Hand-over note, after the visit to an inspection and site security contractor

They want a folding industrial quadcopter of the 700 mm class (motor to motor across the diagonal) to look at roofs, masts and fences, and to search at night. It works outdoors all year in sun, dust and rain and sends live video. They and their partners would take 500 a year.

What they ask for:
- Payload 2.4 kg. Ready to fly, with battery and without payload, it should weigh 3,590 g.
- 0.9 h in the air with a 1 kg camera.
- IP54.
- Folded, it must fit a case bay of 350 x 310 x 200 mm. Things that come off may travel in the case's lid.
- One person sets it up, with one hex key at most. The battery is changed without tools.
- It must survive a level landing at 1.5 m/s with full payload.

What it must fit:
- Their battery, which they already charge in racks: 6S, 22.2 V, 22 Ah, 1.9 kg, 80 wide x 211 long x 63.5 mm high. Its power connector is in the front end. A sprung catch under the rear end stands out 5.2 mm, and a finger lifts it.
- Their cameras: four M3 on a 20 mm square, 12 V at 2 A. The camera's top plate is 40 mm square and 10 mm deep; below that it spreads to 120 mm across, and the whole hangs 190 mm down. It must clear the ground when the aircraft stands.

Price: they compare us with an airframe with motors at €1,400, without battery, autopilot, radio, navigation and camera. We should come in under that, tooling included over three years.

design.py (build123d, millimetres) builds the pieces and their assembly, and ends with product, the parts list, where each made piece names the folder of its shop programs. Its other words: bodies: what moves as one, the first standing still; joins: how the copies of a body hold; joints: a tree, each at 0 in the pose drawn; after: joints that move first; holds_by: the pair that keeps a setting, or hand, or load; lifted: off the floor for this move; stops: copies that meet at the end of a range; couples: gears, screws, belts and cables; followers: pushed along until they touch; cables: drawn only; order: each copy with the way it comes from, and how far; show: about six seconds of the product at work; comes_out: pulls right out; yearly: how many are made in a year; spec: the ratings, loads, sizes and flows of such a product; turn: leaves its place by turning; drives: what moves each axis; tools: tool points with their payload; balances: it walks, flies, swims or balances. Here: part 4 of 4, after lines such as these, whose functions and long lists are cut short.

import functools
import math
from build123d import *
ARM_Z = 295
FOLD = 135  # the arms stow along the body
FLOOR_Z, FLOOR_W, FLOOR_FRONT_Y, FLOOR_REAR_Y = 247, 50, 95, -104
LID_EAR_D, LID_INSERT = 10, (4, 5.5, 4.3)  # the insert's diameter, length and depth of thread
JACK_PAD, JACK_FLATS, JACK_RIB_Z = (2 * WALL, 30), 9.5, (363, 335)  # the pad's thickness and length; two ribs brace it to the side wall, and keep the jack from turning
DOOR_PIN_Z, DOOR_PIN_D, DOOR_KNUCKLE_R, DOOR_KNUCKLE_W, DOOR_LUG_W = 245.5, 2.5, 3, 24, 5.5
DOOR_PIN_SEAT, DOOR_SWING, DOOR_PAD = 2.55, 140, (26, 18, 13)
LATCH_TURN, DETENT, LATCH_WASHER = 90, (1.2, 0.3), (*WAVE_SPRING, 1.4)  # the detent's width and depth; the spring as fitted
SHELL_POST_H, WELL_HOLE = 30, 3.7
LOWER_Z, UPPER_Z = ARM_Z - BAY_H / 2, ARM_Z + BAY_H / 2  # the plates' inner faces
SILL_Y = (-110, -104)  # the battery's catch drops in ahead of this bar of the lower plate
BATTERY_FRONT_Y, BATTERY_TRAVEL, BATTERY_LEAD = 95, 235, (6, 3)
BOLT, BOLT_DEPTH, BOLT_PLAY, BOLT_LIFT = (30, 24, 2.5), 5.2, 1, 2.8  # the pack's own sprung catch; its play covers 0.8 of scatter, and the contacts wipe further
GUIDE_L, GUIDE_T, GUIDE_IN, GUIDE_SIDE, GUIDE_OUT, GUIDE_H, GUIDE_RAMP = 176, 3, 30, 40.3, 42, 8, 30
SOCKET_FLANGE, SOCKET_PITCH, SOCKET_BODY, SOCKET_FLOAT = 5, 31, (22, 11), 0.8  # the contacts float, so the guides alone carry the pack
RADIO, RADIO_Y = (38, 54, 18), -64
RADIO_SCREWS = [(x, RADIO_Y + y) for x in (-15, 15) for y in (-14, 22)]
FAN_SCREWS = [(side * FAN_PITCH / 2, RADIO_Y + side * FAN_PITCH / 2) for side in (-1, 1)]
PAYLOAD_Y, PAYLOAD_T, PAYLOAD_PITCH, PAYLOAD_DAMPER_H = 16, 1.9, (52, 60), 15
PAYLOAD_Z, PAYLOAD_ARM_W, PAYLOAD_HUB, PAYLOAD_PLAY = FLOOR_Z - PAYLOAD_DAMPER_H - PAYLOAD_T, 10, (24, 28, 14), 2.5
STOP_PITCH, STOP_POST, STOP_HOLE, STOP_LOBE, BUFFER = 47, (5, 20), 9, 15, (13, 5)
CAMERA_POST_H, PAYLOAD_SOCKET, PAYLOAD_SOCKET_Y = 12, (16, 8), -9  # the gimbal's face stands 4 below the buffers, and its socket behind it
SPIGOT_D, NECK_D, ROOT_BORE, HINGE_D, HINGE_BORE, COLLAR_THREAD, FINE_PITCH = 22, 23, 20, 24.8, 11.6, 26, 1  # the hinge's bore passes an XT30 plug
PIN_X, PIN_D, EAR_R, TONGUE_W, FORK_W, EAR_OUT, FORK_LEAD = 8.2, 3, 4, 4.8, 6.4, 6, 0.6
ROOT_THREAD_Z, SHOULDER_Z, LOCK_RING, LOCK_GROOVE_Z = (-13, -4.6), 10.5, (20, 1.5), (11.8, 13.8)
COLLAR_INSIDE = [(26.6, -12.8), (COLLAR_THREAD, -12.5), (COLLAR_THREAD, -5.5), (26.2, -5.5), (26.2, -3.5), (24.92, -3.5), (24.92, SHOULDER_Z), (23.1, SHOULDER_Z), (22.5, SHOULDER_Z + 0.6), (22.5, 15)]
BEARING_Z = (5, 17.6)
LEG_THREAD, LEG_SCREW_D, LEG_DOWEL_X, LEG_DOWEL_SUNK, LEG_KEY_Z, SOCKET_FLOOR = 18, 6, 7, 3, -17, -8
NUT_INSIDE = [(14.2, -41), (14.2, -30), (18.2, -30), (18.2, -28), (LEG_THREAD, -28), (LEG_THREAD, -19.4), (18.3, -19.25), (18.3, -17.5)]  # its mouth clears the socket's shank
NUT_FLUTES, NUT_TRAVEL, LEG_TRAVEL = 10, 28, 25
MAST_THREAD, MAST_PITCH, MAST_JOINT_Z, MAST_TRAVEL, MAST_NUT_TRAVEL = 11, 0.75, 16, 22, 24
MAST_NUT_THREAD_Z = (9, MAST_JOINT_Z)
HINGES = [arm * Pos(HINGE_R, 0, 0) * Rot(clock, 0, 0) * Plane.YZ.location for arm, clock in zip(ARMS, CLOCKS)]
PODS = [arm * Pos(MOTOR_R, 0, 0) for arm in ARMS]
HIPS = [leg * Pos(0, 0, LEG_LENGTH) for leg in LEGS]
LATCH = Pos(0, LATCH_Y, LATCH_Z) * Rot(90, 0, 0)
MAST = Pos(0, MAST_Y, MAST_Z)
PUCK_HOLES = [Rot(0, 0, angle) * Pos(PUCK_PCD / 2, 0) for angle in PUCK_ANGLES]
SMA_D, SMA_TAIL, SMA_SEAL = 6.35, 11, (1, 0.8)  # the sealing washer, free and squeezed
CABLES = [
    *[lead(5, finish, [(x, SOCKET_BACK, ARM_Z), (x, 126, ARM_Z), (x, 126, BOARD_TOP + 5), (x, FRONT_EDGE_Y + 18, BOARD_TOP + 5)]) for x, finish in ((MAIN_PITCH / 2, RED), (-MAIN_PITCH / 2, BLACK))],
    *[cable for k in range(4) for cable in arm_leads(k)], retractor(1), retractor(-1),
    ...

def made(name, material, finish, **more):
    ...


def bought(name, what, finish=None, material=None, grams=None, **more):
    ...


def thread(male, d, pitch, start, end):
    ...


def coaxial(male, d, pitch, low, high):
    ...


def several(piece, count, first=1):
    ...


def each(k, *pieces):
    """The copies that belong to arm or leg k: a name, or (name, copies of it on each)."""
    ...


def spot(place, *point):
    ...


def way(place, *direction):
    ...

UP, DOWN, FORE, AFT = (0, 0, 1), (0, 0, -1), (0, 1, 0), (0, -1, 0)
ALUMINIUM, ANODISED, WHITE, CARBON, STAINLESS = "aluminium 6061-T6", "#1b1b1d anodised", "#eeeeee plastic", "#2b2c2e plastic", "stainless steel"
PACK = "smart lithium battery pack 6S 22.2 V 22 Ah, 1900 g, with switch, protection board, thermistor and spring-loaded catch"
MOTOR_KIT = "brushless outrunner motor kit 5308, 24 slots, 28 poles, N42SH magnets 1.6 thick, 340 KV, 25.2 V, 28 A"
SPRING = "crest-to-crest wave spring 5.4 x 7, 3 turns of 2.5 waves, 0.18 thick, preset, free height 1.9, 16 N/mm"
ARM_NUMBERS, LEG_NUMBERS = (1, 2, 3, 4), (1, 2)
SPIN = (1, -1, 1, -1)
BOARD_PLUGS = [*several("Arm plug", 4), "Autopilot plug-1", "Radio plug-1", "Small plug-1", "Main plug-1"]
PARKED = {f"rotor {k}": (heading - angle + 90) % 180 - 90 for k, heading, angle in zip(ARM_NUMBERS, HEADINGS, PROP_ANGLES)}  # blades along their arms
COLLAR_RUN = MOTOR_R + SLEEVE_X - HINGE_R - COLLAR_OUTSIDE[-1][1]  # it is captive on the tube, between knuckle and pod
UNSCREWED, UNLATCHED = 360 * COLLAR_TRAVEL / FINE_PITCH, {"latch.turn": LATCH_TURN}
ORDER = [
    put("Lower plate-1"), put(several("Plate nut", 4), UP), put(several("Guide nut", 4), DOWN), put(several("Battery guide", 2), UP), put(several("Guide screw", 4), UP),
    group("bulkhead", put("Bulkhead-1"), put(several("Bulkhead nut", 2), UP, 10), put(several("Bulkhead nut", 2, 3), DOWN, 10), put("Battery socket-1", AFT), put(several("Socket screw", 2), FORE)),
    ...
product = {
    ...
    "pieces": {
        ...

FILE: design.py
        **made("Power board", "FR4", "green plastic"), **made("Gauge board", "FR4", "green plastic"), **made("Speed controller", "FR4", "green plastic"),
        **made("Mast foot", "aluminium 7075-T6", "#77777a anodised", threads=coaxial(True, MAST_THREAD, MAST_PITCH, *MAST_NUT_THREAD_Z)),
        **made("Mast nut", ALUMINIUM, "#77777a anodised", threads=coaxial(False, MAST_THREAD, MAST_PITCH, *MAST_NUT_THREAD_Z)),
        **made("Mast ferrule", ALUMINIUM, ANODISED), **made("Mast cuff", "acetal (POM)", WHITE), **made("Mast head", ALUMINIUM, ANODISED),
        **made("Hinge root", "aluminium 7075-T6", "#4a4a4d anodised", threads=coaxial(True, COLLAR_THREAD, FINE_PITCH, *ROOT_THREAD_Z)),
        **made("Arm knuckle", "aluminium 7075-T6", ANODISED),
        **made("Arm collar", ALUMINIUM, ANODISED, threads=coaxial(False, COLLAR_THREAD, FINE_PITCH, COLLAR_INSIDE[0][1], COLLAR_INSIDE[2][1])),
        **made("Motor mount", "aluminium A380", "#1b1b1d paint"), **made("Pod lens", "PC", "#f6f6f6 plastic"),
        **made("Motor base", ALUMINIUM, ANODISED), **made("Bearing spacer", ALUMINIUM, "aluminium"), **made("Motor bell", ALUMINIUM, ANODISED),
        **made("Flux ring", "mild steel S235", "#1b1b1d paint"), **made("Motor shaft", "stainless steel 420", STAINLESS), **made("Shaft retainer", "stainless steel 303", STAINLESS),
        **made("Propeller disc", ALUMINIUM, "aluminium"),
        **made("Leg bracket", "aluminium 7075-T6", ANODISED),
        **made("Leg socket", "aluminium 7075-T6", ANODISED, threads=coaxial(True, LEG_THREAD, FINE_PITCH, -28, -20)), **made("Leg plug", "aluminium 7075-T6", ANODISED),
        **made("Leg nut", ALUMINIUM, ANODISED, threads=coaxial(False, LEG_THREAD, FINE_PITCH, -28, NUT_INSIDE[5][1])), **made("Leg ring", "acetal (POM)", WHITE),
        **made("Skid tee", "PA6-GF30", "#242426 plastic"), **made("Skid sleeve", "foam", "#505052 rubber"),
        **bought("Propeller CCW", "carbon fibre propeller 18 x 6.1 inch, anticlockwise, two M3 at 12", "#3c3d40 plastic", "carbon fibre", 31.5),
        **bought("Propeller CW", "carbon fibre propeller 18 x 6.1 inch, clockwise, two M3 at 12", "#3c3d40 plastic", "carbon fibre", 31.5),
        **bought("Arm tube", "roll-wrapped high-modulus carbon fibre tube 20 x 18, 150 GPa, 160 long, drilled and notched", CARBON, "carbon fibre", 15),
        **bought("Leg strut", "roll-wrapped carbon fibre tube 14 x 12, 223 long", "#3a3b3e plastic", "carbon fibre", 14),
        **bought("Skid tube", "pull-wound glass fibre epoxy tube 10 x 7, 40 GPa, 900 MPa, black, 248 long", CARBON, "glass fibre", 19),
        **bought("Mast tube", "roll-wrapped carbon fibre tube 8 x 6, 83 long", "#55565a plastic", "carbon fibre", 3),
        **bought("Stator", MOTOR_KIT, "copper", "copper on silicon steel", 72),
        **bought("Magnets", MOTOR_KIT, "nickel", "neodymium magnet", 14.4),
        **bought("Bearing outer ring", "BEARING 695"), **bought("Bearing inner ring", "BEARING 695"),
        **bought("Bearing spring", SPRING, STAINLESS, "stainless spring steel 301", 0.07, flexible=True),
        **bought("Thermal pad", "self-adhesive thermal gap pad 10 x 11 x 5.5", "grey rubber", "silicone", 1.2),
        **bought("Battery", PACK, "#303032 plastic", "PC", 1896), **bought("Battery catch", PACK, "#8c8c8e plastic", "PC", 4),
        **bought("Battery socket", "keyed blind-mate battery connector 120 A, anti-spark, floating contacts, with data pins", "black plastic", "PA6-GF30", 14,
                 threads=[thread(False, 3, 0.5, (x * SOCKET_PITCH / 2, SOCKET_FLANGE, 0), (x * SOCKET_PITCH / 2, 0, 0)) for x in (-1, 1)]),
        **bought("Main plug", "XT90PW connector pair, 90 A", "yellow plastic", "PA6", 14), **bought("Arm plug", "XT30PW connector pair, 30 A", "yellow plastic", "PA6", 2.5),
        **bought("Pod plug", "XT30 (2+2) inline connector pair, 30 A, with two signal pins", "yellow plastic", "PA6", 3), **bought("Puck plug", "JST SH plug, 4 pins, 1 A a pin", WHITE, "PA6", 0.05),
        **bought("Autopilot plug", "JST GH connector pair, 6 pins, 1 A a pin", WHITE, "PA6", 0.5), **bought("Radio plug", "JST GH connector pair, 2 pins, 1 A a pin", WHITE, "PA6", 0.3),
        **bought("Small plug", "JST GH connector pair, 4 pins, 1 A a pin", WHITE, "PA6", 0.4),
        **bought("Autopilot", "autopilot 5 V 2.5 W, with gyroscopes, accelerometers and barometer", "#303032 plastic", "ABS", 36),
        **bought("Radio", "video and data radio air unit 12 to 28 V 6 W, 20 km", ANODISED, "aluminium", 48,
                 threads=[thread(False, 3, 0.5, (*at, 0), (*at, -6)) for at in RADIO_SCREWS] + [thread(False, 2.5, 0.45, (*at, -RADIO[2]), (*at, 6 - RADIO[2])) for at in FAN_SCREWS]),
        **bought("Radio fan", "axial fan 25 x 25 x 10, 5 V 0.6 W, 4 m3/h", "black plastic", "PBT-GF30", 8),
        **bought("Navigation puck", "GNSS receiver with compass 5 V, CAN, 68 mm", "#2e2e30 plastic", "ABS", 42,
                 threads=[thread(False, 2.5, 0.45, spot(hole, 0, 0, 0), spot(hole, 0, 0, 5)) for hole in PUCK_HOLES]),
        **bought("Antenna", "rod antenna 1.4 GHz, SMA, 175 long", "#161617 plastic", "TPE", 12, threads=coaxial(False, SMA_D, 0.706, 2, 9.5)),
        **bought("Antenna jack", "SMA bulkhead jack 1/4-36, 9.5 across flats, on an RG178 pigtail", "brass", "brass", 2.5, threads=coaxial(True, SMA_D, 0.706, -JACK_PAD[0], 9)),
        **bought("Antenna plug", "MMCX inline connector pair for RG178, in a self-adhesive clip", "brass", "brass", 1),
        **bought("Mast plug", "push-in circular connector, 4 pins, 1 A a pin, 6 mm plug", "black plastic", "PA6", 0.4),
        **bought("Mast socket", "push-in circular connector, 4 pins, 1 A a pin, 8 mm socket", "black plastic", "PA6", 0.6),
        **bought("Antenna seal", "sealing washer 6.35 x 8.4 x 1, EPDM rubber", "black rubber", "rubber EPDM", 0.03),
        **bought("Mast seal", "rubber grommet for a 14 mm hole, 14 x 10.5, 1.5 mm panel", "grey rubber", "rubber EPDM", 1),
        **bought("Slot grommet", "split oval cable grommet sleeve for a 5.4 x 8.4 slot, 4 long", "black rubber", "silicone", 0.06),
        **bought("Collar ring", "ORING 20x1.5", "black rubber", "rubber EPDM"), **bought("Arm seal", "sponge sealing ring 23 x 29 x 3, closed-cell EPDM foam", "black foam", "foam", 0.1),
        **bought("Lid gasket", "self-adhesive sponge strip 2 x 3, closed-cell EPDM foam", "black foam", "foam", 0.4),
        **bought("Door seal", "self-adhesive sponge strip 1.5 x 3, closed-cell EPDM foam", "black foam", "foam", 0.2),
        **bought("Antenna nut", "SMA panel nut 1/4-36", "blackened steel", "brass", 0.4, threads=coaxial(False, SMA_D, 0.706, 0, 2)),
        **bought("Payload socket", "payload connector, 12 pins, 12 V 2 A, flanged", "black plastic", "PA6", 2),
        **bought("Gauge lamp", "LED lamp 3 mm, green, 2 V 5 mA", "#3a403c plastic", "acrylic", 0.15),
        **bought("Power button", "sealed panel push button 8 mm, momentary, 24 V 0.5 A", ANODISED, "aluminium", 3, threads=coaxial(True, 8, 0.75, -9, 0)),
        **bought("Button nut", "panel nut M8x0.75", STAINLESS, "brass", 0.6, threads=coaxial(False, 8, 0.75, 0, 2)),
        **bought("Tray damper", "hollow silicone damping ball 14 x 20, 30 Shore A, 0.3 N/mm, barbed for 4.8 holes", "blue rubber", "silicone", 1.1),
        **bought("Payload buffer", "rubber bump stop 13 x 5 with a steel washer, for an M3 screw", "black rubber", "rubber", 1),
        **bought("Stop post", "round standoff M3 x 20, female-female, 5 across, aluminium", ANODISED, "aluminium", 0.7, threads=coaxial(False, 3, 0.5, 0, STOP_POST[1])),
        **bought("Payload damper", "rubber buffer mount 10 x 15 M3, 60 Shore A, 25 N/mm, two tapped holes", "black rubber", "rubber", 2.4,
                 threads=coaxial(False, 3, 0.5, 0, 5.5) + coaxial(False, 3, 0.5, PAYLOAD_DAMPER_H, PAYLOAD_DAMPER_H - 5.5)),
        **bought("Shell post", "hexagon standoff M3 x 30, female-female, 5.5 across flats, aluminium", "aluminium", "aluminium", 1.6, threads=coaxial(False, 3, 0.5, 0, SHELL_POST_H)),
        **bought("Lid insert", "knurled heat-set insert M3, closed end, 4 x 5.5", "brass", "brass", threads=coaxial(False, 3, 0.5, 0, -LID_INSERT[2])),
        **bought("Board spacer", "nylon spacer sleeve 3.2 x 6 x 5", WHITE, "PA6"),
        **bought("Camera post", "hexagon standoff M3 x 12, female-female, 5.5 across flats, aluminium", ANODISED, "aluminium", 0.6, threads=coaxial(False, 3, 0.5, 0, CAMERA_POST_H)),
        **bought("Latch washer", SPRING, STAINLESS, "stainless spring steel 301", 0.07, flexible=True),
        **bought("Hinge washer", "self-adhesive friction washer 3.1 x 7.5 x 1, polyurethane rubber 90 Shore A", "black rubber", "rubber", 0.04),
        **bought("Root grommet", "split sponge grommet sleeve 21 x 7.4 x 8, closed-cell EPDM foam", "black foam", "foam", 0.3),
        **bought("Lead anchor", "strain relief bush 17.6 x 4.5, moulded on the arm's sleeved leads", "black rubber", "TPU", 0.9),
        **bought("Pod grommet", "strain relief grommet sleeve 8.5 x 5.6 x 4", "black rubber", "silicone", 0.15), **bought("Phase grommet", "cable grommet sleeve 4.4 x 2 x 3", "black rubber", "silicone", 0.04),
        **bought("Door pin", "ISO2338 2.5x35", STAINLESS),
        **{name: {"bought": f"hardened dowel pin {size}, stainless steel, ISO 8734", "finish": STAINLESS, "material": "hardened stainless steel"}
           for name, size in (("Hinge pin", "3 m6 x 12"), ("Leg key", "3 m6 x 16"), ("Leg dowel", "2 m6 x 6"), ("Post dowel", "2 m6 x 6"), ("Arm pin", "2 m6 x 6"), ("Pod pin", "2 m6 x 6"))},
        # Machine screws without a nylon-insert nut have a dry locking patch; the plates' clinch nuts are of the hardened kind.
        **{name: {"bought": what, "finish": STAINLESS} for what, pieces in {
            "ISO7380 M3x5": ("Socket screw", "Root screw", "Mast screw"),
            "ISO7380 M3x6": ("Lid screw", "Bulkhead screw", "Brace screw", "Shell screw", "Radio screw", "Payload screw", "Camera screw", "Motor screw"),
            "ISO7380 M3x8": ("Post screw", "Buffer screw"), "ISO7380 M3x10": ("Propeller screw", "Board screw", "Bracket screw"), "ISO7380 M3x16": ("Belly screw", "Damper screw"),
            "ISO7380 M2.5x6": ("Puck screw", "Retainer screw"), "ISO7380 M2.5x8": ("Lens screw",), "ISO4762 M2.5x10": ("Clamp screw",), "ISO4762 M2.5x14": ("Tee screw", "Fan screw"),
            "ISO10642 M3x6": ("Guide screw",), "ISO4762 M6x12": ("Leg screw",), "TAPPING 2.2x6.5": ("Latch screw",),
            "CLINCH M3": ("Plate nut", "Bulkhead nut", "Board nut", "Guide nut"), "ISO10511 M2.5": ("Tee nut",)}.items() for name in pieces},
    },
    "bodies": {
        "frame": ["Lower plate-1"],
        **{f"arm {k}": each(k, "Arm knuckle", "Arm tube", "Motor mount", "Pod grommet", "Clamp screw", "Speed controller", "Thermal pad", "Pod lens", ("Lens screw", 2), "Motor base", ("Motor screw", 4), "Stator",
                            ("Bearing outer ring", 2), "Bearing spacer", ("Hinge washer", 2), "Collar ring", "Lead anchor", "Arm pin", "Pod pin", "Pod plug", ("Phase grommet", 3)) for k in ARM_NUMBERS},
        **{f"collar {k}": each(k, "Arm collar") for k in ARM_NUMBERS},
        **{f"rotor {k}": each(k, "Motor bell", "Flux ring", "Magnets", "Motor shaft", ("Bearing inner ring", 2), "Bearing spring", "Shaft retainer", "Retainer screw", "Propeller disc", ("Propeller screw", 2))
           + [f"Propeller {'CCW' if k % 2 else 'CW'}-{(k + 1) // 2}"] for k in ARM_NUMBERS},
        **{f"leg {k}": each(k, "Leg plug", "Leg strut", "Skid tee", "Tee screw", "Tee nut", "Skid tube", ("Skid sleeve", 2)) for k in LEG_NUMBERS},
        **{f"leg nut {k}": each(k, "Leg nut", "Leg ring") for k in LEG_NUMBERS},
        "mast": ["Mast tube-1", "Mast ferrule-1", "Mast plug-1", "Mast head-1", "Navigation puck-1", "Puck plug-1", *several("Puck screw", 3)], "mast nut": ["Mast nut-1", "Mast cuff-1"],
        "door": ["Door-1", "Door pad-1", "Door seal-1"], "latch": ["Latch knob-1", "Latch cam-1", "Latch screw-1", "Latch washer-1"], "battery": ["Battery-1"], "battery catch": ["Battery catch-1"],
    },
    "joins": [
        *[[*each(k, a, b), how] for k in ARM_NUMBERS for a, b, how in (
            ("Hinge root", "Root post", "glue"), ("Hinge pin", "Hinge root", "glue"), ("Arm tube", "Arm knuckle", "glue"), ("Arm pin", "Arm knuckle", "glue"), ("Pod pin", "Motor mount", "glue"),
            ("Arm seal", "Hinge root", "glue"), ("Motor mount", "Arm tube", "clamp"), ("Stator", "Motor base", "glue"),
            ("Flux ring", "Motor bell", "glue"), ("Magnets", "Flux ring", "glue"), ("Motor shaft", "Motor bell", "press"), ("Thermal pad", "Motor mount", "glue"),
            ("Root grommet", "Hinge root", "glue"), ("Lead anchor", "Arm knuckle", "press"), ("Pod grommet", "Motor mount", "press"), ("Retainer screw", "Motor shaft", "glue"))],  # the last is thread locker
        *[[f"{piece}-{n}", f"{seat}-{(n - 1) // count + 1}", how] for piece, count, seat, how in (
            ("Bearing outer ring", 2, "Motor base", "press"), ("Hinge washer", 2, "Arm knuckle", "glue"), ("Phase grommet", 3, "Motor mount", "press")) for n in range(1, 4 * count + 1)],
        *[[f"Post dowel-{n + 1}", f"Root post-{n % 8 // 2 + 1}", "press"] for n in range(16)],
        *[[*each(k, a, b), how] for k in LEG_NUMBERS for a, b, how in (
            ("Leg key", "Leg socket", "press"), ("Leg dowel", "Leg socket", "press"), ("Leg plug", "Leg strut", "glue"), ("Leg ring", "Leg nut", "snap"), ("Skid tee", "Leg strut", "clamp"), ("Skid tube", "Skid tee", "glue"))],
        *[[f"Skid sleeve-{n}", f"Skid tube-{(n + 1) // 2}", "press"] for n in range(1, 5)],
        *[[nut, plate, "press"] for piece, plate in (("Plate nut", "Lower plate-1"), ("Bulkhead nut", "Bulkhead-1"), ("Board nut", "Upper plate-1"),
                                                     ("Lid insert", "Upper shell-1")) for nut in several(piece, 4)],  # the inserts are melted in
        *[[nut, plate, "press"] for first, plate in ((1, "Lower plate-1"), (5, "Upper plate-1")) for nut in several("Guide nut", 4, first)],
        *[[plug, "Power board-1", "solder"] for plug in BOARD_PLUGS],
        *[[lamp, other, how] for lamp in several("Gauge lamp", 4) for other, how in (("Gauge board-1", "solder"), ("Lower shell-1", "glue"))],
        ["Autopilot-1", "Autopilot tray-1", "glue"],  # it sits on adhesive tape, and peels off
        *[[grommet, "Lower shell-1", "glue"] for grommet in several("Leg grommet", 2)], ["Floor grommet-1", "Lower shell-1", "glue"], ["Payload socket-1", "Payload plate-1", "glue"],
        *[[damper, plate, "snap"] for damper in several("Tray damper", 4) for plate in ("Upper plate-1", "Autopilot tray-1")], *[[plug, "Upper plate-1", "glue"] for plug in several("Antenna plug", 2)],
        ["Lid gasket-1", "Lid-1", "glue"], ["Door pad-1", "Door-1", "glue"], ["Door seal-1", "Door-1", "glue"], ["Door pin-1", "Lower shell-1", "glue"],
        *[["Mast tube-1", other, "glue"] for other in ("Mast ferrule-1", "Mast head-1", "Mast plug-1")], ["Mast socket-1", "Mast foot-1", "glue"], ["Slot grommet-1", "Mast foot-1", "press"], ["Mast cuff-1", "Mast nut-1", "press"],
    ],
    "joints": [
        *[joint for k, hinge, pod in zip(ARM_NUMBERS, HINGES, PODS) for joint in (
            {"name": f"fold {k}", "type": "hinge", "on": "frame", "moves": f"arm {k}", "at": spot(hinge, PIN_X, 0, 0), "axis": way(hinge, 0, 1, 0), "range": [0, FOLD],
             "after": {f"collar {k}.turn": UNSCREWED, **PARKED}, "holds_by": [f"Hinge washer-{2 * k}", f"Hinge root-{k}"]},
            {"name": f"collar {k}", "type": "turn-slide", "on": f"arm {k}", "moves": f"collar {k}", "at": spot(hinge, 0, 0, 0), "axis": way(hinge, 0, 0, 1),
             "range": {"turn": [0, 360 * COLLAR_RUN / FINE_PITCH], "slide": [0, COLLAR_RUN]}, "holds_by": each(k, "Collar ring", "Arm collar")},
            {"name": f"rotor {k}", "type": "hinge", "on": f"arm {k}", "moves": f"rotor {k}", "at": spot(pod, 0, 0, BEARING_Z[1]), "axis": list(UP)})],
        *[joint for k, hip in zip(LEG_NUMBERS, HIPS) for joint in (
            {"name": f"leg {k}", "type": "slide", "on": "frame", "moves": f"leg {k}", "at": spot(hip, 0, 0, -20), "axis": way(hip, 0, 0, -1), "range": [0, LEG_TRAVEL], "comes_out": True, "lifted": True,
             "after": {f"leg nut {k}": 360 * NUT_TRAVEL / FINE_PITCH}, "holds_by": each(k, "Leg nut", "Leg socket")},
            {"name": f"leg nut {k}", "type": "screw", "on": "frame", "moves": f"leg nut {k}", "at": spot(hip, 0, 0, -20), "axis": way(hip, 0, 0, -1), "pitch": FINE_PITCH,
             "range": [0, 360 * NUT_TRAVEL / FINE_PITCH], "comes_out": True})],
        {"name": "mast", "type": "slide", "on": "frame", "moves": "mast", "at": spot(MAST, 0, 0, MAST_JOINT_Z / 2), "axis": list(UP), "range": [0, MAST_TRAVEL], "comes_out": True,
         "after": {"mast nut": 360 * MAST_NUT_TRAVEL / MAST_PITCH}, "holds_by": ["Mast nut-1", "Mast foot-1"]},
        {"name": "mast nut", "type": "screw", "on": "frame", "moves": "mast nut", "at": spot(MAST, 0, 0, MAST_JOINT_Z), "axis": list(UP), "pitch": MAST_PITCH,
         "range": [0, 360 * MAST_NUT_TRAVEL / MAST_PITCH], "comes_out": True},
        {"name": "door", "type": "hinge", "on": "frame", "moves": "door", "at": [0, FLOOR_REAR_Y, DOOR_PIN_Z], "axis": [1, 0, 0], "range": [0, DOOR_SWING], "after": UNLATCHED, "holds_by": ["Latch cam-1", "Upper shell-1"]},
        {"name": "latch", "type": "turn-slide", "on": "door", "moves": "latch", "at": spot(LATCH, 0, 0, 0), "axis": way(LATCH, 0, 0, 1), "range": {"turn": [0, LATCH_TURN], "slide": [0, DETENT[1]]},
         "holds_by": ["Latch knob-1", "Door-1"]},
        {"name": "battery", "type": "slide", "on": "frame", "moves": "battery", "at": [0, 0, ARM_Z], "axis": list(AFT), "range": [0, BATTERY_TRAVEL], "comes_out": True, "after": {**UNLATCHED, "door": DOOR_SWING, "battery catch": BOLT_LIFT},
         "holds_by": ["Battery catch-1", "Lower plate-1"]},
        {"name": "battery catch", "type": "slide", "on": "battery", "moves": "battery catch", "at": [0, SILL_Y[1], LOWER_Z + GUIDE_T], "axis": list(UP), "range": [0, BOLT_LIFT], "holds_by": ["Battery catch-1", "Battery-1"]},
    ],
    "couples": [{"follows": f"collar {k}.slide", "drive": f"collar {k}.turn", "ratio": FINE_PITCH / 360, "between": each(k, "Arm collar", "Hinge root")} for k in ARM_NUMBERS],
    "followers": [{"joint": "latch.slide", "between": ["Latch knob-1", "Door-1"], "toward": -1}],
    "stops": [
        *[{"joint": f"fold {k}", "at": at, "between": each(k, "Arm knuckle", "Hinge root")} for k in ARM_NUMBERS for at in (0, FOLD)],
        *[{"joint": f"collar {k}.slide", "at": at, "between": each(k, "Arm collar", other)} for k in ARM_NUMBERS for at, other in ((0, "Arm knuckle"), (COLLAR_RUN, "Motor mount"))],
        {"joint": "door", "at": 0, "between": ["Door-1", "Upper shell-1"]}, {"joint": "door", "at": DOOR_SWING, "between": ["Door-1", "Belly-1"]},
        *[{"joint": "latch.turn", "at": at, "between": ["Latch cam-1", "Door-1"]} for at in (0, LATCH_TURN)],
        {"joint": "battery", "at": 0, "between": ["Battery-1", "Battery socket-1"]},
    ],
    # 340 KV gives 0.028 N m an ampere: 16 A in the windings for good, 25 A at the peak, where the propeller makes 31 N at 5600 rpm.
    "drives": [{"joint": f"rotor {k}", "by": each(k, "Stator", "Magnets"), "rated": 0.45, "peak": 0.7, "speed": 33600} for k in ARM_NUMBERS],
    "tools": [{"on": "Payload plate-1", "at": [0, PAYLOAD_Y, PAYLOAD_Z - CAMERA_POST_H], "payload_kg": 2.4}],
    "balances": True,
    "cables": CABLES,

    "order": ORDER,
    "show": [
        {"move": {**PARKED, **{f"collar {k}.turn": UNSCREWED for k in ARM_NUMBERS}}, "seconds": 0.7},
        {"move": {f"fold {k}": FOLD for k in ARM_NUMBERS}, "seconds": 1.2},
        {"move": {f"fold {k}": 0 for k in ARM_NUMBERS}, "seconds": 1.2},
        {"move": {f"collar {k}.turn": 0 for k in ARM_NUMBERS}, "seconds": 0.6},
        {"light": True, "seconds": 0.3},
        {"move": {f"rotor {k}": 3600 * spin for k, spin in zip(ARM_NUMBERS, SPIN)}, "seconds": 2.5, "steady": True},
    ],
    # IP54: the shells lap at their seam; lid, door, arms, legs, mast, antennas and the floor's cable slot have seals; each pod's deck roofs its speed controller, and the boards are varnished.
    # The door's hinge, the floor and the pods drain downward.
    "spec": {"grams": 3590, "volts": 22.2, "watts": 533, "ip": 54, "run_hours": 0.9,
             "loads": [{"on": "Motor bell-1", "newtons": 31, "way": list(UP)}, {"on": "Payload plate-1", "newtons": 24, "way": list(DOWN)}]},
}
